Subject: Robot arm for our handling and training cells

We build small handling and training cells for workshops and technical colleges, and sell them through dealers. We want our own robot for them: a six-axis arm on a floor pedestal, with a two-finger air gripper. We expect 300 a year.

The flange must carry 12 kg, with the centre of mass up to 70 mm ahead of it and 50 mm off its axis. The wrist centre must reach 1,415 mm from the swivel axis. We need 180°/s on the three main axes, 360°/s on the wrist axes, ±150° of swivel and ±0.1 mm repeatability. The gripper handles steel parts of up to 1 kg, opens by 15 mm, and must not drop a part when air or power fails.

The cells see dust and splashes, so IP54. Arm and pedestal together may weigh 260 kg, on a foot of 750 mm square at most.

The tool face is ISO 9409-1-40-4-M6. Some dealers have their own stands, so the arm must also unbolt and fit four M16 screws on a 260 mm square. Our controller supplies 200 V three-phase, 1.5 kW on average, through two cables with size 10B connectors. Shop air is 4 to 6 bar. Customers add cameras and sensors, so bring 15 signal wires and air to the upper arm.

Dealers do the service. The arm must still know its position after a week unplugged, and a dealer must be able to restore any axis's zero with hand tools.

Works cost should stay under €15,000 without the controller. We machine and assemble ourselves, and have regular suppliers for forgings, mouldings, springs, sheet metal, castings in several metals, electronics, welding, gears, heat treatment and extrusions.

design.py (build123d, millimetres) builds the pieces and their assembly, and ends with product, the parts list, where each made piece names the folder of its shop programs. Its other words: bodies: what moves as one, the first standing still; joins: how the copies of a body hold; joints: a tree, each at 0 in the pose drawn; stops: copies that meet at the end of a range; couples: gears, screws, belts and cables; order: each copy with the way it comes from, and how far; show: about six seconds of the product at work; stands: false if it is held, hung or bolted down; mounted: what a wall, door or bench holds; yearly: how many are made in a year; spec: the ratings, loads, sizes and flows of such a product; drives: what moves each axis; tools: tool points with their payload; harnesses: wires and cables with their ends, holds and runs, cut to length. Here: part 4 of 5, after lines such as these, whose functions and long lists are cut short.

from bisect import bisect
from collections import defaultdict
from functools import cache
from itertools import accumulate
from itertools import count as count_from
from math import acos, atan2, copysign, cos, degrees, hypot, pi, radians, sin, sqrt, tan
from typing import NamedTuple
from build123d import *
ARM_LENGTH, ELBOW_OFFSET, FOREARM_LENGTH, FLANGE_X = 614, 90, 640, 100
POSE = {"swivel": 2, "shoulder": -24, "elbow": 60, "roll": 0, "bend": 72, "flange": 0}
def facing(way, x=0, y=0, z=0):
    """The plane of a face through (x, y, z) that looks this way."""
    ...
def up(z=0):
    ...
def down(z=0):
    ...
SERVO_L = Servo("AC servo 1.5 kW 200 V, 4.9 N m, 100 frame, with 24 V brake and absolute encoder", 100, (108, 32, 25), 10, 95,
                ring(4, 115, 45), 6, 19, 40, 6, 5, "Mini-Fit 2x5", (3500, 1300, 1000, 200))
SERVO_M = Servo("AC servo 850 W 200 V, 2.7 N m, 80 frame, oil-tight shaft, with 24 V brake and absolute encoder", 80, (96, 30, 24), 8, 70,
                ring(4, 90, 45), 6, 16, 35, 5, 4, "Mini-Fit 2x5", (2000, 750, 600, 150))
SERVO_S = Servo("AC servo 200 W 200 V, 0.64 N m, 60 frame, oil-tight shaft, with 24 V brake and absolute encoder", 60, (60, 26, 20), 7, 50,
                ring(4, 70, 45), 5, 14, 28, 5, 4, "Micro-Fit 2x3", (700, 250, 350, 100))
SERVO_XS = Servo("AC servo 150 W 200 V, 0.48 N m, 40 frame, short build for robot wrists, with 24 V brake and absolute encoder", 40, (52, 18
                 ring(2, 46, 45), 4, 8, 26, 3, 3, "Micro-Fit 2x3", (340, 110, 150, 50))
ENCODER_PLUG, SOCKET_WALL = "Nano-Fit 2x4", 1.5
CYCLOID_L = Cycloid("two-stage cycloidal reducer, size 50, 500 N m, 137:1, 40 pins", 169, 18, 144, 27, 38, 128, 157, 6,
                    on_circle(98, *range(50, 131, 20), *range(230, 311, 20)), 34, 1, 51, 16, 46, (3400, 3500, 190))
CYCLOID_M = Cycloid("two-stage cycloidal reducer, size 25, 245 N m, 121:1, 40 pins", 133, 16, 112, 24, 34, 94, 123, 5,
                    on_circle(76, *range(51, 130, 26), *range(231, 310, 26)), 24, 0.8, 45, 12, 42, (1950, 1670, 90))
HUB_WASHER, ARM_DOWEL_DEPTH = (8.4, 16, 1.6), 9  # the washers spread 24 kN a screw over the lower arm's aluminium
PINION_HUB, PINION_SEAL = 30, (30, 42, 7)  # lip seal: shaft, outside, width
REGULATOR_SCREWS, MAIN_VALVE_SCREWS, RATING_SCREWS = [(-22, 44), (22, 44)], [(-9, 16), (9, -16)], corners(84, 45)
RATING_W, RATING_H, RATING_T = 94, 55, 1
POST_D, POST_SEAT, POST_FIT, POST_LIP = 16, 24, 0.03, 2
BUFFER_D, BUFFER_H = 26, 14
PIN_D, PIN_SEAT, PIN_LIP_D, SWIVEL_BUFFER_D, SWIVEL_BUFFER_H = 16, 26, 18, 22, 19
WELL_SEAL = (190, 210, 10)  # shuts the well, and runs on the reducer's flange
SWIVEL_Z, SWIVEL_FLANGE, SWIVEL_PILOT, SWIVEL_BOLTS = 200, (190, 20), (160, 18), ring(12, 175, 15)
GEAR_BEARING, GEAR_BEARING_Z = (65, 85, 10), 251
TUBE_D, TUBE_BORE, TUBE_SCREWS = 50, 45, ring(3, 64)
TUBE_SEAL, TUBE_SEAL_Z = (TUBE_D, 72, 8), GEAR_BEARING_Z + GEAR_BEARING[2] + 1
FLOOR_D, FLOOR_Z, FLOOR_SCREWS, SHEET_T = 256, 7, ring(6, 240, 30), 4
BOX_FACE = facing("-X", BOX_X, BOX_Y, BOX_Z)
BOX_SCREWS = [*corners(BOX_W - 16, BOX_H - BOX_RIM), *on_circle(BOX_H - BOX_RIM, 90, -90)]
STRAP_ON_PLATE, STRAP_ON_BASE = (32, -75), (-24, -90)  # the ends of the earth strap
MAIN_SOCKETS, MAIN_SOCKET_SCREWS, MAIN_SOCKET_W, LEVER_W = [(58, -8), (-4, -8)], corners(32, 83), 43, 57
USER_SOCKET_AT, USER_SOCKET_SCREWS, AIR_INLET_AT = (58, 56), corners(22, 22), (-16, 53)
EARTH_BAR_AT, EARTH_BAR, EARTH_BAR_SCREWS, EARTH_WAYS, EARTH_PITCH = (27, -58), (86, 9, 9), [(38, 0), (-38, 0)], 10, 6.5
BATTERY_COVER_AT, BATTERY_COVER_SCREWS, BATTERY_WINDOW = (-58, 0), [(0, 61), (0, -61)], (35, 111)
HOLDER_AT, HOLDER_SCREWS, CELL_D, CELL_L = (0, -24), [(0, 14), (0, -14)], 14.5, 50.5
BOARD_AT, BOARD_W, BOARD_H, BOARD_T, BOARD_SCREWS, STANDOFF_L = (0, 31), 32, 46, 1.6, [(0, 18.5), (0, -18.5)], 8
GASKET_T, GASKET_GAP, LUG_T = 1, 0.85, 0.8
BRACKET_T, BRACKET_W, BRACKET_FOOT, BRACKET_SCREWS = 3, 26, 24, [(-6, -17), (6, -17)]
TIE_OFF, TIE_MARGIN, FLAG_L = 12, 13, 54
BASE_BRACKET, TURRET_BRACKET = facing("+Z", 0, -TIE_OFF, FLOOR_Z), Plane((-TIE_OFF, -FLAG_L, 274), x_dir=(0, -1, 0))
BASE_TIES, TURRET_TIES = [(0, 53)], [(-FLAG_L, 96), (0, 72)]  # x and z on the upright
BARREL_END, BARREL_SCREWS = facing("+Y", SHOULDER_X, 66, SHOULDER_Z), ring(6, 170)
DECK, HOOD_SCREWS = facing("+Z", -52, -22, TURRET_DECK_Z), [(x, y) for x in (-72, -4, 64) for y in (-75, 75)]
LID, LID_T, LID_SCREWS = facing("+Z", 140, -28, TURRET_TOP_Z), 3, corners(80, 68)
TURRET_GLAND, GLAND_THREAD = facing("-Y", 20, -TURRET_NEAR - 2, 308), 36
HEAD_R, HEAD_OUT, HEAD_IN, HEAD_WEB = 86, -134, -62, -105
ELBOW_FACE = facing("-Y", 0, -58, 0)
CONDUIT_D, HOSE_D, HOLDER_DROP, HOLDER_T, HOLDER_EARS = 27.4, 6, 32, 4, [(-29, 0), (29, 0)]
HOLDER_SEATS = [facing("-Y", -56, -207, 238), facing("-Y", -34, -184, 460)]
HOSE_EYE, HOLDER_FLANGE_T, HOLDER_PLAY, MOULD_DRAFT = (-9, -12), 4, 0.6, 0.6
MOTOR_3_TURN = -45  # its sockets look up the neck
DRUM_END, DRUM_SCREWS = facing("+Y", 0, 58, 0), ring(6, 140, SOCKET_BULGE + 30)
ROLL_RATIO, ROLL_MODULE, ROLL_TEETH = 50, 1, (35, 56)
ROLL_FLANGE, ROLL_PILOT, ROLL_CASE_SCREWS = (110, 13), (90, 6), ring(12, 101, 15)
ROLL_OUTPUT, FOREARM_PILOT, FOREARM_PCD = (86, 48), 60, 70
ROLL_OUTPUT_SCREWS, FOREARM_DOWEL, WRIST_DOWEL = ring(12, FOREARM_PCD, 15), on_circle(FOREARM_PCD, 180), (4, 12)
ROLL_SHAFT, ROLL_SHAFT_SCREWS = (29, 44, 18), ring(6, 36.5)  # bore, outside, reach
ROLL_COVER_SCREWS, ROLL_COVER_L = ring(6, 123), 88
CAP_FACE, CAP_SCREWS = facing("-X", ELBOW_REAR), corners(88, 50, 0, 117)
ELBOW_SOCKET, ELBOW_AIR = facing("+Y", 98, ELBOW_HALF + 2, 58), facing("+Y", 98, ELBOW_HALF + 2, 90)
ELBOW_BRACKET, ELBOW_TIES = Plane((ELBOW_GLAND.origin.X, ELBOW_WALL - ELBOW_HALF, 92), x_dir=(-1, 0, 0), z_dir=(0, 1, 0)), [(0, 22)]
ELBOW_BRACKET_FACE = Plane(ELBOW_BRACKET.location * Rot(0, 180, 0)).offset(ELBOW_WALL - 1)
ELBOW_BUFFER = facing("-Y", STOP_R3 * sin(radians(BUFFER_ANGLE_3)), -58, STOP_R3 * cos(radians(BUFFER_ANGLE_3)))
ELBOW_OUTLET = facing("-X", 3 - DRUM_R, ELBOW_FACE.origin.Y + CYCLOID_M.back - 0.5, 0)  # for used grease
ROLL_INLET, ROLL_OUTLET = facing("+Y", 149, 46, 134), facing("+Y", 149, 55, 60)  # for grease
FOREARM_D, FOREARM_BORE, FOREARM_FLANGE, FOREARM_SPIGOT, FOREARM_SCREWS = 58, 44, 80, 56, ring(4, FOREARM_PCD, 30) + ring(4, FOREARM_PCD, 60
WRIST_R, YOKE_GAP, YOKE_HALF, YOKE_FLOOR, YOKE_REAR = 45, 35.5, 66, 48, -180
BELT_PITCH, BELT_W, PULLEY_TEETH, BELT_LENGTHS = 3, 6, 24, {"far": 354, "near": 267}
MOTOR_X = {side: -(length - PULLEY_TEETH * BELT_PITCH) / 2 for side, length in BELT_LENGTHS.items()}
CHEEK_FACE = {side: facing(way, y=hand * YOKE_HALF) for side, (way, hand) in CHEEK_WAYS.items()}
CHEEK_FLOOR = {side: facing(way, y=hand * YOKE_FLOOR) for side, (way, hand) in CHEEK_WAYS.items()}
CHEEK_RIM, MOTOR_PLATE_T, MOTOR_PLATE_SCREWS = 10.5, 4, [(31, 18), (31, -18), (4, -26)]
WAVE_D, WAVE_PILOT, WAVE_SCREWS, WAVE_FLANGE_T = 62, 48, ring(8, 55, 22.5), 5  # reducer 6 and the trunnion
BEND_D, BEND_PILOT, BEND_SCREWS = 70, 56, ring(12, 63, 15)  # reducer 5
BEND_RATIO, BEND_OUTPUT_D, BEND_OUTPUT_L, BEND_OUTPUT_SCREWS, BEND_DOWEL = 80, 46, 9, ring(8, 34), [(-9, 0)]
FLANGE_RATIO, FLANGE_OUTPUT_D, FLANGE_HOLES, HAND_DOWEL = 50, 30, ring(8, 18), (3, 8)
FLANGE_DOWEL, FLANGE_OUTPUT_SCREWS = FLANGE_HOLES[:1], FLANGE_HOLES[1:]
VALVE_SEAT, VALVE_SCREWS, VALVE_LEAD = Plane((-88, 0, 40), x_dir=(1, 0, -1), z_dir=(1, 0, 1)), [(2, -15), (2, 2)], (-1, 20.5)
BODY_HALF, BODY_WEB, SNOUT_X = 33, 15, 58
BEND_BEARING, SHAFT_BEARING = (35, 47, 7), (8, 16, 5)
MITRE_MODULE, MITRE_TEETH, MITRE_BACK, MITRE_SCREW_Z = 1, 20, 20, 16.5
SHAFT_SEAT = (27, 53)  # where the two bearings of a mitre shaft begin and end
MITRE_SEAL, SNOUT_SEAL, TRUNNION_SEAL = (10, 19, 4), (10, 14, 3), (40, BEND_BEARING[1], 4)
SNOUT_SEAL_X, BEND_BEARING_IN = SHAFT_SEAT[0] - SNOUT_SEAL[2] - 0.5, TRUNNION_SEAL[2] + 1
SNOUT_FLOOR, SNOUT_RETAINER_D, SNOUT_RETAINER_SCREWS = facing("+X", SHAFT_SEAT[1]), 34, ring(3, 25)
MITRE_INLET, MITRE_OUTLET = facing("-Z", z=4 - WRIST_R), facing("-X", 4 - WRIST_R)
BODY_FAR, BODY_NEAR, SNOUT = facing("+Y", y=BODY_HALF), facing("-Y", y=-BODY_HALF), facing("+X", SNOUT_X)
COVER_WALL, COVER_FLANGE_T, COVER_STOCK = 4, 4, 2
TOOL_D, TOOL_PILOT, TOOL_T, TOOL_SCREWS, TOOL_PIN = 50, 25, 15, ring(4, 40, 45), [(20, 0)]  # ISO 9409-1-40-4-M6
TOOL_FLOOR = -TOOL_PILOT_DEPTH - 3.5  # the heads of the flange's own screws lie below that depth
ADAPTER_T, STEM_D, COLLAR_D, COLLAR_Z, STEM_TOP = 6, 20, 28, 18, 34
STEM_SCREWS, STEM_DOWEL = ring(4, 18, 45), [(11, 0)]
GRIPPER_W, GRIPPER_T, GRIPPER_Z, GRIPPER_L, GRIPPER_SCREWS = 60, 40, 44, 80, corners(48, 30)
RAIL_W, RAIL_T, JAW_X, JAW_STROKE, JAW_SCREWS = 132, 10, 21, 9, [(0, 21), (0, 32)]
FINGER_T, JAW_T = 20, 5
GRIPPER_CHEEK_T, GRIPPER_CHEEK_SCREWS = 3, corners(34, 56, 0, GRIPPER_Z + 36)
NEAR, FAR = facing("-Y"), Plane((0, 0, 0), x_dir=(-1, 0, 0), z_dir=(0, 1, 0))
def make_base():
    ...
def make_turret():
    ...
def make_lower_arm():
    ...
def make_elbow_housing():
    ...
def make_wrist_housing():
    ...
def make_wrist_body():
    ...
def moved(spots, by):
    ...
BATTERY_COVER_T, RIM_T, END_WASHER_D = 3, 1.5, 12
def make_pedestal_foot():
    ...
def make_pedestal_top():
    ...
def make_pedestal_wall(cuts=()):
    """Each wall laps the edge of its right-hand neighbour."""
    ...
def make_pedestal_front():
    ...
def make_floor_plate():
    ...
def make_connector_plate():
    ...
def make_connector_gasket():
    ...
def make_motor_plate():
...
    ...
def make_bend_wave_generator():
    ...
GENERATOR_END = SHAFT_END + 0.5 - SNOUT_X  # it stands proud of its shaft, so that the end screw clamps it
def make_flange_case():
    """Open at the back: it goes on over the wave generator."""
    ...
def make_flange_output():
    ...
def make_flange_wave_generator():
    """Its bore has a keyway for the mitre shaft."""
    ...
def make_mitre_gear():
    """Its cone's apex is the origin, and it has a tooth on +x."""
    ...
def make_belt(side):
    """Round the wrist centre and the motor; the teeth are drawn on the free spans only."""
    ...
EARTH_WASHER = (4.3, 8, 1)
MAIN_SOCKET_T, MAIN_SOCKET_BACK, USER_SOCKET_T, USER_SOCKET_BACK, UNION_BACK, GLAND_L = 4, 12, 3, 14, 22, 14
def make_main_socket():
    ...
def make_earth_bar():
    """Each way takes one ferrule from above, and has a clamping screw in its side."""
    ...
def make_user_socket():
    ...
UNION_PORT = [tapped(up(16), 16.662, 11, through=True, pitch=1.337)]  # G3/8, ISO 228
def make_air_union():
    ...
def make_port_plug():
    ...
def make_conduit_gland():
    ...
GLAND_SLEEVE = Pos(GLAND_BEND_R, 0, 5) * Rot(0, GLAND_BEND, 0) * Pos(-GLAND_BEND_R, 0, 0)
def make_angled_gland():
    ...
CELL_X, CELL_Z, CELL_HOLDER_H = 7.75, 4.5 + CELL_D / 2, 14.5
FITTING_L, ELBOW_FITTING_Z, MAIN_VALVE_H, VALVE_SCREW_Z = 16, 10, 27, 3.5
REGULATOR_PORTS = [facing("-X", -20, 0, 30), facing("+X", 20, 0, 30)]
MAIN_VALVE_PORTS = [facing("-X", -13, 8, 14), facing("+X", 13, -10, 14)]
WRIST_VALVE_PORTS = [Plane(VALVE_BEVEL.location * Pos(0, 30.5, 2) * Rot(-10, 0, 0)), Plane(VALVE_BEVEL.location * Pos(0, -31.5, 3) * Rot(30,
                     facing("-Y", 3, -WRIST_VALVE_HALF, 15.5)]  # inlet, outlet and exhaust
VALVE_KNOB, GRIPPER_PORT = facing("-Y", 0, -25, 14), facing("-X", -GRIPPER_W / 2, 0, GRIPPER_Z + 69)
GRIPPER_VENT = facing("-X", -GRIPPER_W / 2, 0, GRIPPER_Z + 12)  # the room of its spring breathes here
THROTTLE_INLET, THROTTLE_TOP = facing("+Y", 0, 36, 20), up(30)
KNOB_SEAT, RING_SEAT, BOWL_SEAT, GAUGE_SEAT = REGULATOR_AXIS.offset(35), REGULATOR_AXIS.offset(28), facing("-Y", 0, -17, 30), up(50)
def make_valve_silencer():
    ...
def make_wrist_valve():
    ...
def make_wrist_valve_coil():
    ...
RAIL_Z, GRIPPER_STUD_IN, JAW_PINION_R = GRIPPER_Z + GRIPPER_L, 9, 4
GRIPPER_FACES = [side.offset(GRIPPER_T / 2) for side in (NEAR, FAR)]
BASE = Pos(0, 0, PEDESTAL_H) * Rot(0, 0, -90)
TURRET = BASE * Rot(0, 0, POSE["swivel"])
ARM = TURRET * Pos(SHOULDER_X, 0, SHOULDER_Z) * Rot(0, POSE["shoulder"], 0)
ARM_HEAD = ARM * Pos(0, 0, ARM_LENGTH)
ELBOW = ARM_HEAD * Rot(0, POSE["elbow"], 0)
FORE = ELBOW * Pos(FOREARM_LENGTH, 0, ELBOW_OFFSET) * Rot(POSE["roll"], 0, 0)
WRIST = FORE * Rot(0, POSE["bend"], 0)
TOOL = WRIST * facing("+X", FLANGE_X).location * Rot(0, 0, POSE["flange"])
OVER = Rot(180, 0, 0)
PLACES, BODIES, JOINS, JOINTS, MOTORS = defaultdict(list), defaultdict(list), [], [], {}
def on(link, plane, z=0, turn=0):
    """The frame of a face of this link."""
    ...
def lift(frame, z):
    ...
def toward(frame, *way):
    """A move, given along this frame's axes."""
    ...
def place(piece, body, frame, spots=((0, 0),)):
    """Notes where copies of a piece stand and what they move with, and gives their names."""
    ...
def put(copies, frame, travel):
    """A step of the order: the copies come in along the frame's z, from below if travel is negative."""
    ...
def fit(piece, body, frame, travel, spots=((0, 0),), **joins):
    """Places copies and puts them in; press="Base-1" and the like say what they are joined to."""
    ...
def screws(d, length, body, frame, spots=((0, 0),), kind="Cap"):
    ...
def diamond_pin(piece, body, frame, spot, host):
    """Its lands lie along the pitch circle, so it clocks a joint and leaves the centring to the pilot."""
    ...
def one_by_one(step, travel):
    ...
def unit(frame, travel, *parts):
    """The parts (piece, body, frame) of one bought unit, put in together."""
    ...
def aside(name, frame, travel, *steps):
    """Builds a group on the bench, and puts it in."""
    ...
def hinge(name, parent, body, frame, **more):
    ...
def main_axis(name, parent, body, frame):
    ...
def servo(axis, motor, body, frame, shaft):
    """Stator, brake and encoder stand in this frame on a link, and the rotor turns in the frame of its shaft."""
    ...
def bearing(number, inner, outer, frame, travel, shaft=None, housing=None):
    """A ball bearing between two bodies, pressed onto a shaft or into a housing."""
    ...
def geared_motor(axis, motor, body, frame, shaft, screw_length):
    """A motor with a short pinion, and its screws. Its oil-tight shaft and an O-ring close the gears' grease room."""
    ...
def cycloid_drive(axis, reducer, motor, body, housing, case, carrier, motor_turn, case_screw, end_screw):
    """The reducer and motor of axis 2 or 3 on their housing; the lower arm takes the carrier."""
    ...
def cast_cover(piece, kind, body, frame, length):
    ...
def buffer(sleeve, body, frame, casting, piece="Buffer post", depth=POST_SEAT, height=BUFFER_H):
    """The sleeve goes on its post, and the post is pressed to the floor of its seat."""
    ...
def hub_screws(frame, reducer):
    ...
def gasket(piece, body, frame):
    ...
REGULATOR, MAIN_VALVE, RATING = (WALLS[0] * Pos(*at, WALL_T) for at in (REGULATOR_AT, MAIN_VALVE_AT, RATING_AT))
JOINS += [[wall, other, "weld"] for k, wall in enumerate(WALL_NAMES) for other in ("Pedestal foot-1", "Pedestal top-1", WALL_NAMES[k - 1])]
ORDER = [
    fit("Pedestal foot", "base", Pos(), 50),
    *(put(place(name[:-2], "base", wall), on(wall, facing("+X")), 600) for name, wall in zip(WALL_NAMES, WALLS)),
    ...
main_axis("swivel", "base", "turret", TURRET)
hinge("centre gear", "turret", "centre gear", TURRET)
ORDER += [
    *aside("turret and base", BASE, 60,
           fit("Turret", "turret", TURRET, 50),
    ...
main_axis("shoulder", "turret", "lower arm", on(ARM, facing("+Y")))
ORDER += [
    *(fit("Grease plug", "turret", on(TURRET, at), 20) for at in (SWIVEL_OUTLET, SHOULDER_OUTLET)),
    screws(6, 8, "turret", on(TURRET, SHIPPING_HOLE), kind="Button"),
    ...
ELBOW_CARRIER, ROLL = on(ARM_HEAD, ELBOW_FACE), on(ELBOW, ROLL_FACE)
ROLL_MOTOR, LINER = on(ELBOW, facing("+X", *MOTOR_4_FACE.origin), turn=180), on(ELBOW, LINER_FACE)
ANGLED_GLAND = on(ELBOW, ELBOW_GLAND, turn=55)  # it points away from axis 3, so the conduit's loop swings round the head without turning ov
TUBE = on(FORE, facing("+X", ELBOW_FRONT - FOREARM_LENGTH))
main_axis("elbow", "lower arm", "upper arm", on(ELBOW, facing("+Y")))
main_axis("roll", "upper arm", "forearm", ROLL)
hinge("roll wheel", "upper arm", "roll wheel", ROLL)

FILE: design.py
ORDER += [
    *aside("elbow", ELBOW_CARRIER, -120,
           fit("Elbow housing", "upper arm", ELBOW, 50),
           fit("Roll liner", "upper arm", LINER, 80, press="Elbow housing-1"),
           {"put": place("Elbow bracket", "upper arm", on(ELBOW, ELBOW_BRACKET)), "path": [toward(ELBOW, 0, 30, 0), toward(ELBOW, 0, 0, 50), toward(ELBOW, -70, 0, 0)]},
           screws(4, 10, "upper arm", on(ELBOW, ELBOW_BRACKET_FACE), BRACKET_SCREWS, "Button"),
           *buffer("Buffer", "upper arm", on(ELBOW, ELBOW_BUFFER), "Elbow housing-1"),
           *cycloid_drive("elbow", CYCLOID_M, SERVO_M, "upper arm", "Elbow housing-1", on(ELBOW, ELBOW_FACE), ELBOW_CARRIER, MOTOR_3_TURN, 25, 50),
           *aside("roll reducer", ROLL, 50,
                  unit(ROLL, 50, ("Roll reducer case", "upper arm", ROLL), ("Roll reducer output", "forearm", TUBE),
                       ("Roll wave generator", "roll wheel", ROLL)),
                  fit("Roll O-ring", "upper arm", lift(ROLL, -O_RING_AT), -30),
                  fit("Roll wheel", "roll wheel", ROLL, -20),
                  screws(3, 16, "roll wheel", on(ROLL, down(ROLL_WHEEL_TEETH.z0)), ROLL_SHAFT_SCREWS)),
           screws(4, 20, "upper arm", lift(ROLL, ROLL_FLANGE[1]), ROLL_CASE_SCREWS),
           *(fit("Grease plug", "upper arm", on(ELBOW, at), 20) for at in (ELBOW_OUTLET, ROLL_INLET, ROLL_OUTLET)),
           fit("Angled gland", "upper arm", ANGLED_GLAND, 20),
           fit("User socket", "upper arm", on(ELBOW, ELBOW_SOCKET), 20),
           screws(3, 8, "upper arm", on(ELBOW, ELBOW_SOCKET, USER_SOCKET_T), USER_SOCKET_SCREWS, "Button"),
           fit("Air union", "upper arm", on(ELBOW, ELBOW_AIR), 30),
           fit("Port plug", "upper arm", on(on(ELBOW, ELBOW_AIR), UNION_PORT[0].at), 20)),
    *hub_screws(on(ARM_HEAD, NEAR, -HEAD_WEB), CYCLOID_M),
    *aside("forearm", TUBE, 20, fit("Forearm tube", "forearm", TUBE, 20), fit("Liner seal", "forearm", lift(TUBE, LINER_SEAL_Z) * OVER, 20, press="Forearm tube-1"),
           diamond_pin("Wrist dowel", "forearm", lift(TUBE, ROLL_OUTPUT[1] + WRIST_DOWEL[1] / 2) * OVER, *FOREARM_DOWEL, "Forearm tube-1")),
    *one_by_one(screws(4, 40, "forearm", lift(TUBE, FOREARM_ROOT), ROLL_OUTPUT_SCREWS), 55),
    fit("Roll cover", "upper arm", ROLL, FOREARM_END + 20),
    screws(4, 30, "upper arm", lift(ROLL, NOSE_L), ROLL_COVER_SCREWS),
    fit("Cable bush", "forearm", lift(TUBE, BUSH_Z), 30, press="Forearm tube-1"),
    fit("Liner bush", "upper arm", lift(LINER, LINER_BUSH_Z) * OVER, 30, press="Roll liner-1")]


# ---------------------------------------------------------------- axes 5 and 6
def mitre_shaft(copy, body, housing, frame):
    """A shaft with its keys, bearings and spacers. The first bearing is pressed to the collar, and the second slides on."""
    return aside(body, frame, 70, fit("Mitre shaft", body, frame, 20),
                 bearing(688, body, housing, lift(frame, SHAFT_SEAT[0]), 60, copy),
                 fit("Inner spacer", body, frame, 60),
                 fit("Bearing spacer", housing, frame, 60),
                 bearing(688, body, housing, lift(frame, SPACER_ENDS[1]), 40),
                 *(fit(piece, body, on(frame, key.seat()), 10, press=copy) for piece, key in (("Mitre key", MITRE_KEY), ("Shaft key", SHAFT_KEY))))


def mitre_set_screw(body, frame):
    """It bears on the key, and only keeps the gear against its collar."""
    return {**screws(3, 3, body, on(frame, facing("+X", MITRE_KEY.floor + MITRE_KEY.size + 3, 0, MITRE_SCREW_Z)), kind="Set"), "travel": 70}


def belt_drive(axis, side, driven, shaft):
    """The motor of a wrist axis on its slotted plate, and the belt to the driven shaft."""
    floor, rotor = on(FORE, CHEEK_FLOOR[side]), f"{axis} rotor"
    frame = floor * Pos(MOTOR_X[side], 0)
    return [
        *aside(f"{axis} motor", frame, 120, servo(axis, SERVO_XS, "forearm", frame, frame), fit("Motor plate", "forearm", frame, 40),
               screws(4, 10, "forearm", lift(frame, -SERVO_XS.flange) * OVER, [(x, -y) for x, y in SERVO_XS.spots]), fit("Pulley", rotor, frame, 30)),
        screws(4, 10, "forearm", lift(frame, MOTOR_PLATE_T), MOTOR_PLATE_SCREWS),
        fit(f"{axis.title()} belt", "forearm", lift(floor, (PULLEY_FACE + PULLEY_TOP - BELT_W) / 2), 20),
        *(step for body, at in ((rotor, frame), (driven, shaft)) for step in (
            fit("Pulley rim", body, lift(at, PULLEY_TOP), 20), screws(3, 8, body, lift(at, PULLEY_TOP + RIM_T), kind="Button")))]


BEND, TRUNNION_AT, FLANGE = on(FORE, CHEEK_FLOOR["far"]), on(FORE, CHEEK_FLOOR["near"]), on(WRIST, SNOUT)
CROSS_SHAFT, FLANGE_SHAFT = on(WRIST, NEAR), on(WRIST, facing("+X"), turn=180 + 180 / MITRE_TEETH)
OUT_OF_WRIST = [Plane(FLANGE_SHAFT).z_dir * -14, Plane(CROSS_SHAFT).z_dir * 100]
main_axis("bend", "forearm", "wrist", on(WRIST, facing("+Y")))
main_axis("flange", "wrist", "hand", TOOL)
hinge("bend shaft", "forearm", "bend shaft", BEND)
hinge("cross shaft", "wrist", "cross shaft", CROSS_SHAFT)
hinge("flange shaft", "wrist", "flange shaft", FLANGE_SHAFT)
ORDER += [
    *aside("wrist", TUBE, 30,
           fit("Wrist housing", "forearm", FORE, 50),
           diamond_pin("Wrist dowel", "forearm", lift(TUBE, FOREARM_END + WRIST_DOWEL[1] / 2) * OVER, *FOREARM_DOWEL, "Wrist housing-1"),
           *aside("wrist body", TUBE, 120, fit("Wrist body", "wrist", WRIST, 20),
                  diamond_pin("Wrist dowel", "wrist", on(WRIST, CHEEK_FLOOR["far"], BEND_FACE - WRIST_DOWEL[1] / 2), *BEND_DOWEL, "Wrist body-1"),
                  fit("Snout seal", "wrist", on(WRIST, facing("-X", SNOUT_SEAL_X + SNOUT_SEAL[2])), -50, press="Wrist body-1"),
                  *(fit("Grease plug", "wrist", on(WRIST, at), 20) for at in (MITRE_INLET, MITRE_OUTLET))),
           *aside("bend reducer", BEND, 50,
                  unit(BEND, 50, ("Bend reducer case", "forearm", BEND), ("Bend reducer output", "wrist", on(WRIST, CHEEK_FLOOR["far"])),
                       ("Bend wave generator", "bend shaft", BEND)),
                  fit("Pulley", "bend shaft", BEND, 30)),
           screws(3, 12, "forearm", lift(BEND, WAVE_FLANGE_T), BEND_SCREWS),
           *one_by_one(screws(4, 14, "wrist", on(WRIST, NEAR, BODY_WEB - BODY_HALF), BEND_OUTPUT_SCREWS), 105),
           {"put": place("Mitre gear", "flange shaft", FLANGE_SHAFT), "path": OUT_OF_WRIST},
           *mitre_shaft("Mitre shaft-1", "flange shaft", "wrist", FLANGE_SHAFT),
           mitre_set_screw("flange shaft", FLANGE_SHAFT),
           bearing(6807, "forearm", "wrist", on(WRIST, BODY_NEAR, -BEND_BEARING_IN - BEND_BEARING[2]), 55, housing="Wrist body-1"),
           fit("Trunnion seal", "wrist", on(WRIST, BODY_NEAR) * OVER, -50, press="Wrist body-1"),
           fit("Snout retainer", "wrist", on(WRIST, SNOUT_FLOOR), 30),
           screws(3, 8, "wrist", on(WRIST, SNOUT_FLOOR, RIM_T), SNOUT_RETAINER_SCREWS, "Button"),
           fit("Flange wave generator", "flange shaft", lift(FLANGE_SHAFT, SNOUT_X), 30),
           fit("End washer", "flange shaft", lift(FLANGE_SHAFT, SNOUT_X + GENERATOR_END), 10),
           screws(3, 8, "flange shaft", lift(FLANGE_SHAFT, SNOUT_X + GENERATOR_END + RIM_T), kind="Button"),
           unit(FLANGE, 40, ("Flange reducer case", "wrist", FLANGE), ("Flange reducer output", "hand", lift(TOOL, SNOUT_X - FLANGE_X))),
           screws(3, 20, "wrist", lift(FLANGE, FLANGE_CASE_T), WAVE_SCREWS),
           *aside("trunnion", TRUNNION_AT, 70,
                  fit("Trunnion", "forearm", TRUNNION_AT, 20),
                  *mitre_shaft("Mitre shaft-2", "cross shaft", "forearm", CROSS_SHAFT),
                  fit("Mitre seal", "forearm", lift(TRUNNION_AT, MITRE_SEAL_Z) * OVER, 20, press="Trunnion-1"),
                  fit("Mitre gear", "cross shaft", CROSS_SHAFT, -20),
                  mitre_set_screw("cross shaft", CROSS_SHAFT),
                  fit("Bearing retainer", "forearm", lift(TRUNNION_AT, WAVE_FLANGE_T), 30),
                  fit("Pulley", "cross shaft", lift(CROSS_SHAFT, YOKE_FLOOR), 30)),
           screws(3, 12, "forearm", lift(TRUNNION_AT, WAVE_FLANGE_T + RIM_T), WAVE_SCREWS),
           *aside("tool flange", TOOL, 20, fit("Tool flange", "hand", TOOL, 20),
                  diamond_pin("Hand dowel", "hand", lift(TOOL, 2 - TOOL_T + HAND_DOWEL[1] / 2) * OVER, *FLANGE_DOWEL, "Tool flange-1")),
           screws(3, 10, "hand", lift(TOOL, TOOL_FLOOR), FLANGE_OUTPUT_SCREWS)),
    *one_by_one(screws(4, 14, "forearm", on(TUBE, down(FOREARM_END), FOREARM_FLANGE_T), FOREARM_SCREWS), 30),
    *belt_drive("bend", "far", "bend shaft", BEND),
    *belt_drive("flange", "near", "cross shaft", lift(CROSS_SHAFT, YOKE_FLOOR))]

# ---------------------------------------------------------------- connector plate and covers
PANEL, WRIST_VALVE = on(BASE, BOX_FACE, GASKET_GAP + SHEET_T), on(FORE, VALVE_SEAT, GASKET_GAP)
BATTERY = PANEL * Pos(*BATTERY_COVER_AT, GASKET_GAP + BATTERY_COVER_T) * Rot(0, 180, 0)
BOARD_FRAME, CELLS = BATTERY * Pos(*BOARD_AT, STANDOFF_L), BATTERY * Pos(*HOLDER_AT, BATTERY_COVER_T)
EARTH = PANEL * Pos(*EARTH_BAR_AT, -SHEET_T) * OVER  # the paint is masked under the bar
STRAP_LUGS = {4: PANEL * Pos(*STRAP_ON_PLATE), 5: on(BASE, BOX_FACE) * Pos(*STRAP_ON_BASE)}  # by thread; the paint is masked under each lug
STRAP_SCREWS = {d: screws(d, length, "base", lift(STRAP_LUGS[d], LUG_T), kind="Button") for d, length in ((4, 5), (5, 8))}
JOINS += [[cell, "Cell holder-1", "snap"] for cell in ("Cell-1", "Cell-2")]
ORDER += [
    *geared_motor("roll", SERVO_S, "upper arm", ROLL_MOTOR, ROLL_MOTOR * Rot(0, 0, 90 / ROLL_TEETH[0]), 14),  # once the harness under it is tied
    gasket("Valve gasket", "forearm", on(FORE, VALVE_SEAT)),
    unit(WRIST_VALVE, 40, ("Wrist valve", "forearm", WRIST_VALVE), ("Wrist valve coil", "forearm", WRIST_VALVE)),
    screws(3, 10, "forearm", lift(WRIST_VALVE, VALVE_SCREW_Z), VALVE_SCREWS),
    gasket("Connector gasket", "base", on(BASE, BOX_FACE)),
    *aside("connector plate", PANEL, 50,
           fit("Connector plate", "base", lift(PANEL, -SHEET_T), 20),
           fit("Main socket", "base", PANEL, 20, MAIN_SOCKETS),
           screws(4, 8, "base", lift(PANEL, MAIN_SOCKET_T), [p for at in MAIN_SOCKETS for p in moved(MAIN_SOCKET_SCREWS, at)], "Button"),
           fit("User socket", "base", PANEL, 20, [USER_SOCKET_AT]),
           screws(3, 6, "base", lift(PANEL, USER_SOCKET_T), moved(USER_SOCKET_SCREWS, USER_SOCKET_AT), "Button"),
           fit("Air union", "base", PANEL, 30, [AIR_INLET_AT]),
           fit("Union nut", "base", PANEL * Pos(*AIR_INLET_AT, -SHEET_T) * OVER, 30),
           fit("Port plug", "base", on(PANEL, UNION_PORT[0].at), 20, [AIR_INLET_AT]),
           fit("Earth bar", "base", EARTH, 20),
           fit("Serrated washer", "base", lift(EARTH, EARTH_BAR[2]), 10, EARTH_BAR_SCREWS),
           screws(4, 14, "base", lift(EARTH, EARTH_BAR[2] + EARTH_WASHER[2]), EARTH_BAR_SCREWS)),
    screws(5, 12, "base", PANEL, BOX_SCREWS),
    *STRAP_SCREWS.values(),
    gasket("Battery gasket", "base", PANEL * Pos(*BATTERY_COVER_AT)),
    *aside("battery", PANEL, 40,
           fit("Battery cover", "base", BATTERY, 20),
           fit("Standoff", "base", BATTERY, -20, moved(BOARD_SCREWS, BOARD_AT), press="Battery cover-1"),
           fit("Battery board", "base", BOARD_FRAME, 20),
           screws(3, 6, "base", lift(BOARD_FRAME, BOARD_T), BOARD_SCREWS, "Button"),
           fit("Cell holder", "base", CELLS, 20),
           screws(3, 5, "base", lift(CELLS, 2), HOLDER_SCREWS, "Button"),
           put(place("Cell", "base", on(CELLS, facing("-Y", z=CELL_Z)), [(CELL_X, 0), (-CELL_X, 0)]), CELLS, 20)),
    screws(4, 8, "base", lift(PANEL, GASKET_GAP + BATTERY_COVER_T), moved(BATTERY_COVER_SCREWS, BATTERY_COVER_AT), "Button"),
    *cast_cover("Turret hood", "hood", "turret", on(TURRET, DECK), 10),
    *cast_cover("Shoulder motor cover", "shoulder", "turret", on(TURRET, BARREL_END), 10),
    fit("Turret lid", "turret", on(TURRET, LID), 20),
    screws(4, 8, "turret", on(TURRET, LID, LID_T), LID_SCREWS, "Button"),
    *cast_cover("Elbow motor cover", "elbow", "upper arm", on(ELBOW, DRUM_END), 10),
    put(place("Roll motor cap", "upper arm", ELBOW), on(ELBOW, CAP_FACE), 100),
    {**screws(4, 10, "upper arm", on(ELBOW, CAP_FACE, COVER_FLANGE_T), CAP_SCREWS), "travel": 100},
    *(step for side, axis in (("far", "Bend"), ("near", "Flange")) for step in (
        gasket(f"{axis} cover gasket", "forearm", on(FORE, CHEEK_FACE[side])),
        *cast_cover(f"{axis} belt cover", side, "forearm", on(FORE, CHEEK_FACE[side], GASKET_GAP), 12)))]

# ---------------------------------------------------------------- gripper and air
JAWS = {f"jaw {k + 1}": TOOL * Rot(0, 0, 180 * k) * Pos(JAW_X, 0, RAIL_Z) for k in range(2)}
JOINTS += [{"name": name, "type": "slide", "on": "hand", "moves": body, "at": frame.position, "axis": -Plane(frame).x_dir, "range": [0, JAW_STROKE]}
           for name, (body, frame) in zip(("grip", "second jaw"), JAWS.items())]
hinge("jaw pinion", "hand", "jaw pinion", lift(TOOL, RAIL_Z))
THROTTLE = on(TOOL, GRIPPER_PORT, turn=215)  # it sets how fast the jaws close

FITTINGS = {  # piece, body and frame
    "supply": ("Elbow fitting", "base", on(REGULATOR, REGULATOR_PORTS[0])),
    "regulated": ("Fitting", "base", on(REGULATOR, REGULATOR_PORTS[1])),
    "main valve in": ("Fitting", "base", on(MAIN_VALVE, MAIN_VALVE_PORTS[0])),
    "main valve out": ("Fitting", "base", on(MAIN_VALVE, MAIN_VALVE_PORTS[1])),
    "wrist valve in": ("Elbow fitting", "forearm", on(WRIST_VALVE, WRIST_VALVE_PORTS[0], turn=82)),
    "wrist valve out": ("Rotary fitting", "forearm", on(WRIST_VALVE, WRIST_VALVE_PORTS[1])),
    "gripper": ("Rotary fitting", "hand", on(THROTTLE, THROTTLE_INLET))}
FITTED = {name: fit(*fitting, 12) for name, fitting in FITTINGS.items()}
ORDER += [
    diamond_pin("Tool dowel", "hand", lift(TOOL, -6), *TOOL_PIN, "Tool flange-1"),
    fit("Gripper adapter", "hand", TOOL, 20),
    *one_by_one(screws(6, 16, "hand", lift(TOOL, ADAPTER_T), TOOL_SCREWS), 50),
    diamond_pin("Hand dowel", "hand", lift(TOOL, STEM_TOP - HAND_DOWEL[1] / 2), *STEM_DOWEL, "Gripper adapter-1"),
    fit("Gripper plate", "hand", TOOL, 20),
    screws(5, 12, "hand", lift(TOOL, STEM_SCREW_Z), STEM_SCREWS),
    *aside("gripper", TOOL, 25,
           unit(TOOL, 20, ("Gripper body", "hand", TOOL), ("Gripper pinion", "jaw pinion", lift(TOOL, RAIL_Z)), *(("Gripper jaw", *jaw) for jaw in JAWS.items())),
           screws(4, 25, "hand", lift(TOOL, GRIPPER_Z + GRIPPER_STUD_IN - 25) * OVER, GRIPPER_SCREWS, "Set")),
    *({"put": place("Dome nut", "hand", TOOL * Pos(x, y, GRIPPER_PLATE_Z) * OVER), "path": [Plane(TOOL).z_dir * -6, Plane(TOOL).x_dir * x]}
      for x, y in GRIPPER_SCREWS),
    fit("Valve silencer", "forearm", on(WRIST_VALVE, WRIST_VALVE_PORTS[2]), 12),
    unit(THROTTLE, 12, ("Throttle", "hand", THROTTLE), ("Throttle needle", "hand", on(THROTTLE, THROTTLE_TOP))),
    *(step for body, frame in JAWS.items() for step in (fit("Finger", body, on(frame, NEAR, -FINGER_T / 2), 30),
                                                        screws(5, 25, body, on(frame, NEAR, FINGER_T / 2), JAW_SCREWS))),
    *(step for at in GRIPPER_FACES for step in (fit("Gripper cheek", "hand", on(TOOL, at), 20),
                                                screws(3, 8, "hand", on(TOOL, at, GRIPPER_CHEEK_T), GRIPPER_CHEEK_SCREWS, "Button"))),
    unit(REGULATOR, 30, ("Regulator", "base", REGULATOR), *((piece, "base", on(REGULATOR, at)) for piece, at in (
        ("Regulator ring", RING_SEAT), ("Regulator knob", KNOB_SEAT), ("Regulator bowl", BOWL_SEAT)))),
    screws(4, 8, "base", lift(REGULATOR, 2), REGULATOR_SCREWS, "Button"),
    fit("Gauge", "base", on(REGULATOR, GAUGE_SEAT), 15),
    unit(MAIN_VALVE, 30, ("Main valve", "base", MAIN_VALVE), ("Main valve knob", "base", MAIN_VALVE)),
    screws(4, 35, "base", lift(MAIN_VALVE, MAIN_VALVE_H), MAIN_VALVE_SCREWS),
    fit("Rating plate", "base", RATING, 20),
    screws(3, 6, "base", lift(RATING, RATING_T), RATING_SCREWS, "Button"),
    *FITTED.values(),
    fit("Silencer", "hand", on(TOOL, GRIPPER_VENT), 12)]


# ================================================================ wiring
# The controller's cabinet is left out. It holds the six amplifiers, the brake outputs, the 5 V and 24 V supplies and the
# stop circuit, whose contactors cut the amplifiers and let the brakes close. Its cables end at the base's sockets.
#   200 V, three phases, power socket, rated and peak: motor 2, 8.2 and 19 A; motors 1 and 3, 5 and 13 A; motor 4, 1.6 and 4.4 A;
#     motors 5 and 6, 1.4 and 2.7 A. Motors 1 to 3 have two contacts and two cores a phase, so that none carries over 9.5 A
#   24 V, power socket: six brakes of 0.3 to 0.8 A, each on a pair of its own
#   5 V, encoder socket: six absolute encoders of 0.1 A. Supply and data have a screened twisted pair each, and each screen a pin at both ends
#   3.6 V, battery board: back-up of the six encoders, under 1 mA
#   24 V, encoder socket: the wrist valve, 0.05 A
#   User socket: 17 cores go on to the socket on the elbow housing
#   Earth: from the power socket's leading earth contact to a bar on the connector plate; on to each motor, and by a strap to the base
# Air: shop, filter regulator, main valve (worked by hand), wrist valve, gripper. Air opens the jaws and a spring closes them. Each valve vents its
# outlet when off, so the gripper keeps its part when 24 V or air fails.
MOTOR_WIRES = {"swivel": (2, 20, 5, 0.6), "shoulder": (2, 18, 8.2, 0.8), "elbow": (2, 20, 5, 0.6),  # cores a phase, AWG, motor and brake amps
               "roll": (1, 22, 1.6, 0.3), "bend": (1, 22, 1.4, 0.3), "flange": (1, 22, 1.4, 0.3)}
WRIST_AXES = ("bend", "flange")  # their harness is one of its own, and plugs in under the roll motor cap
WRIST_PLUGS = {"wrist power": "Micro-Fit 2x7", "wrist encoder": "Micro-Fit 2x8"}
PAIR_D = 2.6  # it bears 690 degrees of twist a metre; axis 1 asks 550 and axis 4 580
USER_CORES = 17


def points(frame, *places):
    return [(frame * Pos(*at)).position for at in places]


def free_end(by, frame, **more):
    return {"by": by, "at": frame.position, "out": Plane(frame).z_dir, "row": Plane(frame).x_dir, **more}


def end(copy, by, frame, **more):
    return free_end(by, frame, on=copy, **more)


def socket_end(copy, panel, by, frame, back, amps, **more):
    """The crimp side of a panel socket."""
    return end(panel, by, lift(frame, -back) * OVER, drawn=copy, amps=amps, fitted_in_place=True, **more)


def fitting_end(name):
    piece, _, frame = FITTINGS[name]
    return end(FITTED[name]["put"][0], "fitting", on(frame, facing("+X", FITTING_L, 0, ELBOW_FITTING_Z) if piece == "Elbow fitting" else up(FITTING_L)))


def hold(frame, at, way, **by):
    return {**by, "at": points(frame, at)[0], "along": Plane(on(frame, facing(way))).z_dir}


def hose(start, finish, colour):
    return {"kind": f"{colour} PU hose", "d": HOSE_D, "from": start, "to": finish}


def motor_ends(axis):
    motor, frame, (_, brake, encoder, _) = MOTORS[axis]
    return {f"{axis} {which}": end(copy, plug, on(frame, socket_mouth(motor, which)), keyed="labelled with the axis")
            for which, copy, plug in (("power", brake, motor.plug), ("encoder", encoder, ENCODER_PLUG))}


def motor_cores(axis):
    """Net, wire and amps of each pin of a motor's power plug."""
    (count, gauge, amps, brake_amps), k = MOTOR_WIRES[axis], list(POSE).index(axis) + 1
    cores = [(f"U{k}", gauge, "red", amps / count), (f"V{k}", gauge, "white", amps / count), (f"W{k}", gauge, "blue", amps / count),
             ("PE", gauge, "green-yellow", 0)] * count + [(f"BK+{k}", 24, "brown", brake_amps), (f"BK-{k}", 24, "black", brake_amps)]
    return [(net, f"AWG{size} PTFE flex 600 V {colour}", load) for net, size, colour, load in cores]


def motor_plug(axis, which):
    """An end, and the number of the pins before this axis's own."""
    return f"{axis} {which}", 0


def arm_plug(axis, which):
    """Where the arm's harness ends for this axis: on its motor, or on a plug that it shares with the other wrist axis."""
    return (f"wrist {which}", WRIST_AXES.index(axis) * {"power": 6, "encoder": 8}[which]) if axis in WRIST_AXES else motor_plug(axis, which)


def pins(name, before=0):
    return (f"{name}.{pin}" for pin in count_from(before + 1))


def motor_wires(axis, poles, earths, plug):
    return [[net, next(earths if net == "PE" else poles), pin, wire, amps] for (net, wire, amps), pin in zip(motor_cores(axis), pins(*plug))]


def backup_wires(axis, poles, plug):
    """The battery's two cores take the last pins of an encoder."""
    return [[net, next(poles), pin, f"AWG26 PTFE flex {colour}", 0.001] for (net, colour), pin in zip((("BAT", "orange"), ("GND", "grey")), pins(plug[0], plug[1] + 6))]


def valve_wires(start, finish):
    return [[net, next(start), next(finish), f"AWG24 PTFE flex {colour}", 0.05] for net, colour in (("VALVE+", "red"), ("VALVE-", "black"))]


def encoder_pairs(axis, start, finish):
    k = list(POSE).index(axis) + 1
    pairs = [[("5V_", "red", 0.1), ("0V_", "black", 0.1), ("SCREEN", "drain", 0)], [("SD+", "blue", 0.01), ("SD-", "white", 0.01), ("SCREEN", "drain", 0)]]
    return [{"kind": "2x0.14 screened twisted pair robot cable with drain wire", "d": PAIR_D, "from": start[0], "to": finish[0],
             "cores": [[f"{net}{k}", str(start[1] + pin), str(finish[1] + pin), colour, amps] for pin, (net, colour, amps) in enumerate(pair, 3 * n + 1)]}
            for n, pair in enumerate(pairs)]


def tie(bracket, frame, at, way, off=TIE_OFF):
    return hold(frame, (at[0], off, at[1]), way, tie=bracket)


def wrist_plugs(way, harness):
    """One half of each plug pair; they lie across the roll motor cap, behind the motor."""
    return {name: free_end(plug, on(ELBOW, facing(way, 3, 0, z)), body="upper arm", mates=f"{harness}.{name}")
            for (name, plug), z in zip(WRIST_PLUGS.items(), (126, 148))}


HOLDERS, CONDUIT = [on(ARM, at) for at in HOLDER_SEATS], "conduit 20"
POWER_POLES, EARTH_POLES, BATTERY_POLES, WRIST_POLES = pins("power"), pins("earth", 1), pins("battery"), pins("wrist power")
ARM_HARNESS = {
    "name": "Arm", "after": "@wrist",
    "ends": {
        **{name: socket_end(f"Main socket-{k + 1}", "Connector plate-1", "heavy-duty 42", PANEL * Pos(*MAIN_SOCKETS[k]) * Rot(0, 0, 90), MAIN_SOCKET_BACK, 10,
                            keyed="coding pins")
           for k, name in enumerate(("power", "encoders"))},
        "user in": socket_end("User socket-2", "Connector plate-1", "push-pull 19", PANEL * Pos(*USER_SOCKET_AT), USER_SOCKET_BACK, 3),
        "user out": socket_end("User socket-1", "Elbow housing-1", "push-pull 19", on(ELBOW, ELBOW_SOCKET), USER_SOCKET_BACK, 3),
        "air in": end("Air union-2", "fitting", PANEL * Pos(*AIR_INLET_AT, -UNION_BACK) * OVER),
        "air out": end("Air union-1", "fitting", on(ELBOW, ELBOW_AIR, -UNION_BACK) * OVER),
        "earth": end("Earth bar-1", "ferrule", lift(EARTH, EARTH_BAR[2]), pitch=EARTH_PITCH),
        "battery": {"board": "Battery board-1", "ref": "J3"},
        **wrist_plugs("+Y", "Wrist"),
        **{name: plug for axis in POSE if axis not in WRIST_AXES for name, plug in motor_ends(axis).items()}},
    "holds": {
        "earth branch": hold(BASE, (-98, -24, 60), "+X"),
        "base tie": tie("Cable bracket-1", on(BASE, BASE_BRACKET), BASE_TIES[0], "+Z"),
        "axis tie": tie("Turret bracket-1", on(TURRET, TURRET_BRACKET), TURRET_TIES[0], "+Z"),
        "turret tie": tie("Turret bracket-1", on(TURRET, TURRET_BRACKET), TURRET_TIES[1], "-Z"),
        "turret gland": hold(on(TURRET, TURRET_GLAND), (0, 0, 2), "+Z", by="Conduit gland-1"),
        # The glands and the two holders grip the conduit; the wires in it are tied at both its ends
        **{f"holder {k}": hold(frame, (0, 0, -HOLDER_DROP), "+Y", by=f"Conduit holder-{k}") for k, frame in enumerate(HOLDERS, 1)},
        "elbow gland": hold(ANGLED_GLAND * GLAND_SLEEVE, (0, 0, 5), "-Z", by="Angled gland-1"),
        "elbow tie": tie("Elbow bracket-1", on(ELBOW, ELBOW_BRACKET), ELBOW_TIES[0], "+Z", off=9)},
    "runs": [
        ["power", 78, "earth branch"], ["earth", 64, "earth branch"],
        {"via": ["earth branch", 160, *points(BASE, (-30, -4, 24)), "base tie"], "cover": "ties"},
        {"via": ["encoders", 220, *points(BASE, (-95, 12, 55), (-35, 2, 24)), "base tie"], "cover": "ties"},
        {"via": ["battery", 270, *points(BASE, (-90, 45, 70), (-30, 14, 24)), "base tie"], "cover": "ties"},
        {"via": ["user in", 260, *points(BASE, (-118, -42, 125), (-35, -2, 28)), "base tie"], "cover": "ties"},
        # The air tube is tied in with the wires, so all twist as one bundle and nothing rubs in the cable tube
        ["air in", 235, *points(BASE, (-112, 31, 130), (-90, 28, 80), (-62, 20, 34), (-28, 8, 20)), "base tie"],
        ["base tie", 322, "axis tie"], ["axis tie", 107, "turret tie"],
        {"via": ["axis tie", 230, *points(TURRET, (-14, -24, 410), (-30, -66, 370), (-48, -62, 325)), "swivel power"], "cover": "braid"},
        {"via": ["axis tie", 275, *points(TURRET, (-16, -24, 414), (-36, -72, 370), (-66, -66, 330)), "swivel encoder"], "cover": "ties"},
        {"via": ["turret tie", 265, *points(TURRET, (35, -62, 308), (90, -62, 335), (135, -20, 385)), "shoulder power"], "cover": "braid"},
        {"via": ["turret tie", 320, *points(TURRET, (35, -66, 306), (100, -62, 335), (165, 0, 388)), "shoulder encoder"], "cover": "ties"},
        ["turret tie", 84, "turret gland"],
        {"via": ["turret gland", 525, *points(TURRET, (35, -190, 314), (90, -228, 365), (108, -225, 450)), *points(ARM, (-37, -196, 115), (-52, -166, 190)), "holder 1"],
         "cover": CONDUIT},
        {"via": ["holder 1", 238, "holder 2"], "cover": CONDUIT},
        {"via": ["holder 2", 480, *points(ARM, (-30, -152, 560), (0, -160, 655), (75, -180, 680), (145, -170, 635), (170, -125, 595)), "elbow gland"], "cover": CONDUIT},
        ["elbow gland", 64, "elbow tie"],
        ["elbow tie", 95, *points(ELBOW, (108, 6, 78)), "user out"], ["elbow tie", 65, "air out"],
        ["elbow tie", 85, *points(ELBOW, (108, -8, 90), (106, 4, 80), (92, -4, 88)), "roll power"],
        ["elbow tie", 110, *points(ELBOW, (104, 4, 92), (94, 24, 90), (76, 16, 98)), "roll encoder"],
        {"via": ["elbow tie", 200, *points(ELBOW, (112, 14, 84), (100, 22, 44), (62, 26, 28), (41, 50, 25)), "elbow power"], "cover": "braid"},
        {"via": ["elbow tie", 215, *points(ELBOW, (92, 14, 82), (80, 22, 50), (48, 26, 38), (25, 62, 42)), "elbow encoder"], "cover": "ties"},
        ["elbow tie", 160, *points(ELBOW, (92, 8, 98), (70, 23, 95), (30, 24, 96), (6, 24, 110)), "wrist power"],
        ["elbow tie", 180, *points(ELBOW, (94, 12, 101), (72, 26, 106), (28, 27, 107), (4, 27, 130)), "wrist encoder"]],
    "wires": [["PE", "power.PE", "earth.1", "2.5 mm2 flex green-yellow"],
              *(wire for axis in POSE for wire in motor_wires(axis, POWER_POLES, EARTH_POLES, arm_plug(axis, "power"))),
              *(wire for axis in POSE for wire in backup_wires(axis, BATTERY_POLES, arm_plug(axis, "encoder"))),
              *([f"USER{pin}", f"user in.{pin}", f"user out.{pin}", "AWG28 PTFE flex grey", 0.2] for pin in range(1, USER_CORES + 1)),
              *valve_wires(pins("encoders", 6 * len(POSE)), pins("wrist power", 12))],
    "cables": [*(pair for k, axis in enumerate(POSE) for pair in encoder_pairs(axis, ("encoders", 6 * k), arm_plug(axis, "encoder"))),
               hose("air in", "air out", "red")]}

# Finished on the bench and threaded from the elbow while the forearm is open; the two slit bushes then close round it, 310 apart
WRIST_HARNESS = {
    "name": "Wrist", "after": "Roll cover-1",
    "ends": {**wrist_plugs("-Y", "Arm"), "valve": end("Wrist valve-1", "JST PH 2", WRIST_VALVE * Pos(*VALVE_LEAD) * OVER),
             **{name: plug for axis in WRIST_AXES for name, plug in motor_ends(axis).items()}},
    "holds": {"liner": hold(LINER, (0, 0, LINER_BUSH_Z - BUSH_T / 2), "+Z", by="Liner bush-1", after="Liner bush-1"),
              "bush": hold(TUBE, (0, 0, BUSH_Z + BUSH_T / 2), "+Z", by="Cable bush-1", after="Cable bush-1")},
    "runs": [
        ["wrist power", 165, *points(ELBOW, (6, -24, 110), (30, -20, 94), (62, -10, 91), (96, -2, 89)), "liner"],
        ["wrist encoder", 185, *points(ELBOW, (4, -27, 130), (28, -27, 107), (60, -23, 95), (84, -7, 89)), "liner"], ["liner", 320, "bush"],
        # Service loops: each motor is plugged outside its cheek, and the slack then lies under motor 5 and over motor 6
        ["bush", 160, *points(FORE, (-167, 14, -12), (-148, 33, -27), (-124, 26, -29), (-132, 8, -30), (-158, 4, -27)), "bend power"],
        ["bush", 145, *points(FORE, (-168, 6, 13), (-163, 26, 14), (-165, 31, -6), (-166, 8, -17), (-167, -16, -19)), "bend encoder"],
        ["bush", 180, *points(FORE, (-168, -8, 14), (-145, -30, 27), (-108, -32, 30), (-104, -12, 30), (-130, -6, 30), (-128, 10, 26)), "flange power"],
        ["bush", 170, *points(FORE, (-168, -10, 8), (-158, -32, 24), (-136, -26, 31), (-148, 4, 30), (-140, 28, 27)), "flange encoder"],
        ["bush", 122, *points(FORE, (-172, 6, 15), (-145, 16, 31)), "valve"]],
    "wires": [*(wire for axis in WRIST_AXES for wire in motor_wires(axis, WRIST_POLES, WRIST_POLES, motor_plug(axis, "power"))),
              *(wire for k, axis in enumerate(WRIST_AXES) for wire in backup_wires(axis, pins("wrist encoder", 8 * k + 6), motor_plug(axis, "encoder"))),
              *valve_wires(WRIST_POLES, pins("valve"))],
    "cables": [pair for axis in WRIST_AXES for pair in encoder_pairs(axis, arm_plug(axis, "encoder"), motor_plug(axis, "encoder"))]}


def cell_lead(k, x):
    return {"name": f"Cell lead {k}", "after": "Cell-1",
            "ends": {"cell": end("Cell holder-1", "lead", on(CELLS, facing("+Z", x, CELL_L / 2 + 1.6, CELL_HOLDER_H))), "board": {"board": "Battery board-1", "ref": f"J{k}"}},
            "runs": [["cell", 34, "board"]],
            "wires": [[f"CELL{k}", "cell.1", "board.1", "AWG26 red", 0.001], ["GND", "cell.2", "board.2", "AWG26 black", 0.001]]}


def air_line(name, colour, start, finish, *way, holds=()):
    return {"name": name, "ends": {"from": start, "to": finish}, "holds": dict(holds), "runs": [["from", *way, "to"]], "cables": [hose("from", "to", colour)]}


HARNESSES = [
    ARM_HARNESS, WRIST_HARNESS, cell_lead(1, -CELL_X), cell_lead(2, CELL_X),
    {"name": "Earth strap",
     "ends": {name: {"on": STRAP_SCREWS[d]["put"][0], "by": f"ring M{d}", "at": STRAP_LUGS[d].position, "row": Plane(PANEL).z_dir,
                     "out": Plane(PANEL * Rot(0, 0, turn)).x_dir} for name, d, turn in (("plate", 4, 215), ("base", 5, 10))},
     "runs": [["plate", 44, "base"]],
     "wires": [["PE", "plate.1", "base.1", "2.5 mm2 flex green-yellow"]]},
    air_line("Shop air", "light blue", fitting_end("supply"), {"by": "open", "at": [-470, 440, 4], "out": [0.8, -0.6, 0]},
             775, [-170, -222, 285], [-255, -205, 165], [-305, -50, 65], [-305, 130, 35], "stud", 232,
             holds=[("stud", {"tie": "Anchor stud-2", "at": [-310.5, 295.5, 72], "along": [-0.4, 0.9, 0.1]})]),
    air_line("Regulated air", "black", fitting_end("regulated"), fitting_end("main valve in"), 81),
    # It rises behind the conduit's lower loop and lies over the upper one, so it hooks on neither
    air_line("Arm air", "blue", fitting_end("main valve out"), fitting_end("wrist valve in"),
             2010, [142, -225, 290], [85, -285, 170], [-40, -320, 108], [-175, -320, 108], [-248, -280, 147], [-298, -170, 225], [-305, -30, 345],
             [-295, 55, 505], [-285, 65, 720], *points(TURRET, (-50, -262, 330), (-30, -240, 440)), *points(ARM, (-70, -203, 150)), "eye 1", 240, "eye 2",
             1220, *points(ARM, (-45, -178, 530), (-20, -205, 605), (45, -230, 642), (130, -218, 646), (203, -205, 600), (182, -210, 510), (160, -205, 400),
                           (195, -178, 282), (288, -132, 205), (368, -75, 228)), *points(FORE, (-140, 0, 64), (-130, 70, 60), (-95, 85, 56)),
             holds=[(f"eye {k}", hold(frame, (HOSE_EYE[0], 0, HOSE_EYE[1]), "+Y", by=f"Conduit holder-{k}")) for k, frame in enumerate(HOLDERS, 1)]),
    # The rotary fitting takes up the twist of axis 6, and the loop is long enough to wind once round the neck
    air_line("Gripper air", "white", fitting_end("wrist valve out"), fitting_end("gripper"),
             630, *points(FORE, (-98, -55, 120), (-75, -72, 160), (-35, -110, 160), (5, -150, 100), (22, -165, 20), (25, -145, -40), (22, -100, -90)))]


def copies(piece, part):
    return [at * part for at in PLACES[piece]]


if __name__ == "__main__":
    assembly = Compound(children=[
        *copies("Pedestal foot", make_pedestal_foot()),  # Pedestal foot
        *copies("Pedestal front", make_pedestal_front()),  # Pedestal front
        *copies("Pedestal wall", make_pedestal_wall()),  # Pedestal wall
        *copies("Pedestal top", make_pedestal_top()),  # Pedestal top
        *copies("Anchor stud", make_anchor_stud()),  # Anchor stud
        *copies("Washer", make_washer(17, 30, WASHER_T)),  # Washer
        *copies("Anchor nut", make_nut(14.8)),  # Anchor nut
        *copies("Base dowel", make_dowel(12, 24)),  # Base dowel
        *copies("Turret", make_turret()),  # Turret
        *copies("Cable tube seal", make_lip_seal(*TUBE_SEAL)),  # Cable tube seal
        *copies("Bearing 6813 inner ring", make_inner_ring(*GEAR_BEARING)),  # Bearing 6813 inner ring
        *copies("Bearing 6813 outer ring", make_outer_ring(*GEAR_BEARING)),  # Bearing 6813 outer ring
        *copies("Swivel reducer case", make_swivel_case()),  # Swivel reducer case
        *copies("Swivel reducer carrier", make_swivel_carrier()),  # Swivel reducer carrier
        *copies("Swivel reducer sleeve", make_swivel_sleeve()),  # Swivel reducer sleeve
        *copies("Swivel O-ring", make_o_ring(SWIVEL_PILOT[0])),  # Swivel O-ring
        *copies("Centre gear", make_centre_gear()),  # Centre gear
        *copies("Reducer dowel", make_diamond_pin(8, 20)),  # Reducer dowel
        *copies("Base", make_base()),  # Base
        *copies("Well seal", make_lip_seal(*WELL_SEAL)),  # Well seal
        *copies("Stop pin", make_stop_pin()),  # Stop pin
        *copies("Cable tube O-ring", make_face_o_ring(TUBE_D)),  # Cable tube O-ring
        *copies("Cable tube", make_cable_tube()),  # Cable tube
        *copies("Floor plate", make_floor_plate()),  # Floor plate
        *copies("Cable bracket", make_cable_bracket()),  # Cable bracket
        *copies("Turret bracket", make_turret_bracket()),  # Turret bracket
        *copies("Motor stator 80", make_stator(SERVO_M)),  # Motor stator 80
        *copies("Motor brake 80", make_brake(SERVO_M)),  # Motor brake 80
        *copies("Motor encoder 80", make_encoder(SERVO_M)),  # Motor encoder 80
        *copies("Motor rotor 80", make_rotor(SERVO_M)),  # Motor rotor 80
        *copies("Swivel pinion", make_swivel_pinion()),  # Swivel pinion
        *copies("Motor O-ring 80", make_face_o_ring(SERVO_M.pilot)),  # Motor O-ring 80
        *copies("Buffer post", make_buffer_post()),  # Buffer post
        *copies("Swivel buffer", make_buffer(PIN_D, SWIVEL_BUFFER_D, SWIVEL_BUFFER_H)),  # Swivel buffer
        *copies("Buffer", make_buffer(POST_D, BUFFER_D, BUFFER_H)),  # Buffer
        *copies("Grease plug", make_grease_plug()),  # Grease plug
        *copies("Conduit gland", make_conduit_gland()),  # Conduit gland
        *copies("Pinion seal", make_lip_seal(*PINION_SEAL)),  # Pinion seal
        *copies("Shoulder reducer case", make_cycloid_case(CYCLOID_L)),  # Shoulder reducer case
        *copies("Shoulder reducer carrier", make_cycloid_carrier(CYCLOID_L)),  # Shoulder reducer carrier
        *copies("Shoulder reducer crank", make_crank(CYCLOID_L)),  # Shoulder reducer crank
        *copies("Shoulder O-ring", make_o_ring(CYCLOID_L.body_d)),  # Shoulder O-ring
        *copies("Motor stator 100", make_stator(SERVO_L)),  # Motor stator 100
        *copies("Motor brake 100", make_brake(SERVO_L)),  # Motor brake 100
        *copies("Motor encoder 100", make_encoder(SERVO_L)),  # Motor encoder 100
        *copies("Motor rotor 100", make_rotor(SERVO_L)),  # Motor rotor 100
        *copies("Shoulder pinion", make_shoulder_pinion()),  # Shoulder pinion
        *copies("Lower arm", make_lower_arm()),  # Lower arm
        *copies("Hub washer", make_washer(*HUB_WASHER)),  # Hub washer
        *copies("Conduit holder", make_conduit_holder()),  # Conduit holder
        *copies("Conduit clamp", make_conduit_clamp()),  # Conduit clamp
        *copies("Clamp insert", make_insert()),  # Clamp insert
        *copies("Elbow housing", make_elbow_housing()),  # Elbow housing
        *copies("Elbow bracket", make_elbow_bracket()),  # Elbow bracket
        *copies("Elbow reducer case", make_cycloid_case(CYCLOID_M)),  # Elbow reducer case
        *copies("Elbow reducer carrier", make_cycloid_carrier(CYCLOID_M)),  # Elbow reducer carrier
        *copies("Elbow reducer crank", make_crank(CYCLOID_M)),  # Elbow reducer crank
        *copies("Elbow O-ring", make_o_ring(CYCLOID_M.body_d)),  # Elbow O-ring
        *copies("Elbow pinion", make_elbow_pinion()),  # Elbow pinion
        *copies("Roll reducer case", make_roll_case()),  # Roll reducer case
        *copies("Roll reducer output", make_roll_output()),  # Roll reducer output
        *copies("Roll wave generator", make_roll_wave_generator()),  # Roll wave generator
        *copies("Roll O-ring", make_o_ring(ROLL_PILOT[0])),  # Roll O-ring
        *copies("Roll wheel", make_roll_wheel()),  # Roll wheel
        *copies("Wrist dowel", make_diamond_pin(*WRIST_DOWEL)),  # Wrist dowel
        *copies("Roll liner", make_roll_liner()),  # Roll liner
        *copies("Liner seal", make_lip_seal(*LINER_SEAL)),  # Liner seal
        *copies("Liner bush", make_liner_bush()),  # Liner bush
        *copies("Motor stator 60", make_stator(SERVO_S)),  # Motor stator 60
        *copies("Motor brake 60", make_brake(SERVO_S)),  # Motor brake 60
        *copies("Motor encoder 60", make_encoder(SERVO_S)),  # Motor encoder 60
        *copies("Motor rotor 60", make_rotor(SERVO_S)),  # Motor rotor 60
        *copies("Roll pinion", make_roll_pinion()),  # Roll pinion
        *copies("Motor O-ring 60", make_face_o_ring(SERVO_S.pilot)),  # Motor O-ring 60
        *copies("Angled gland", make_angled_gland()),  # Angled gland
        *copies("User socket", make_user_socket()),  # User socket
        *copies("Air union", make_air_union()),  # Air union
        *copies("Port plug", make_port_plug()),  # Port plug
        *copies("Forearm tube", make_forearm_tube()),  # Forearm tube
        *copies("Cable bush", make_cable_bush()),  # Cable bush
        *copies("Roll cover", make_roll_cover()),  # Roll cover
        *copies("Wrist housing", make_wrist_housing()),  # Wrist housing
        *copies("Wrist body", make_wrist_body()),  # Wrist body
        *copies("Bend reducer case", make_bend_case()),  # Bend reducer case
        *copies("Bend reducer output", make_bend_output()),  # Bend reducer output
        *copies("Bend wave generator", make_bend_wave_generator()),  # Bend wave generator
        *copies("Pulley", make_pulley()),  # Pulley
        *copies("Bearing 6807 inner ring", make_inner_ring(*BEND_BEARING)),  # Bearing 6807 inner ring
        *copies("Bearing 6807 outer ring", make_outer_ring(*BEND_BEARING)),  # Bearing 6807 outer ring
        *copies("Mitre gear", make_mitre_gear()),  # Mitre gear
        *copies("Mitre shaft", make_mitre_shaft()),  # Mitre shaft
        *copies("Bearing 688 inner ring", make_inner_ring(*SHAFT_BEARING)),  # Bearing 688 inner ring
        *copies("Bearing 688 outer ring", make_outer_ring(*SHAFT_BEARING)),  # Bearing 688 outer ring
        *copies("Bearing spacer", make_bearing_spacer()),  # Bearing spacer
        *copies("Inner spacer", make_inner_spacer()),  # Inner spacer
        *copies("Mitre key", make_key(MITRE_KEY)),  # Mitre key
        *copies("Shaft key", make_key(SHAFT_KEY)),  # Shaft key
        *copies("Mitre seal", make_lip_seal(*MITRE_SEAL)),  # Mitre seal
        *copies("Snout seal", make_lip_seal(*SNOUT_SEAL)),  # Snout seal
        *copies("Trunnion seal", make_lip_seal(*TRUNNION_SEAL)),  # Trunnion seal
        *copies("Snout retainer", make_snout_retainer()),  # Snout retainer
        *copies("End washer", make_end_washer()),  # End washer
        *copies("Flange reducer case", make_flange_case()),  # Flange reducer case
        *copies("Flange reducer output", make_flange_output()),  # Flange reducer output
        *copies("Flange wave generator", make_flange_wave_generator()),  # Flange wave generator
        *copies("Trunnion", make_trunnion()),  # Trunnion
        *copies("Bearing retainer", make_bearing_retainer()),  # Bearing retainer
        *copies("Tool flange", make_tool_flange()),  # Tool flange
        *copies("Hand dowel", make_diamond_pin(*HAND_DOWEL)),  # Hand dowel
        *copies("Motor stator 40", make_stator(SERVO_XS)),  # Motor stator 40
        *copies("Motor brake 40", make_brake(SERVO_XS)),  # Motor brake 40
        *copies("Motor encoder 40", make_encoder(SERVO_XS)),  # Motor encoder 40
        *copies("Motor rotor 40", make_rotor(SERVO_XS)),  # Motor rotor 40
        *copies("Motor plate", make_motor_plate()),  # Motor plate
        *copies("Bend belt", make_belt("far")),  # Bend belt
        *copies("Pulley rim", make_pulley_rim()),  # Pulley rim
        *copies("Flange belt", make_belt("near")),  # Flange belt

        *copies("Valve gasket", make_valve_gasket()),  # Valve gasket
        *copies("Wrist valve", make_wrist_valve()),  # Wrist valve
        *copies("Wrist valve coil", make_wrist_valve_coil()),  # Wrist valve coil
        *copies("Valve silencer", make_valve_silencer()),  # Valve silencer
        *copies("Connector gasket", make_connector_gasket()),  # Connector gasket
        *copies("Connector plate", make_connector_plate()),  # Connector plate
        *copies("Main socket", make_main_socket()),  # Main socket
        *copies("Earth bar", make_earth_bar()),  # Earth bar
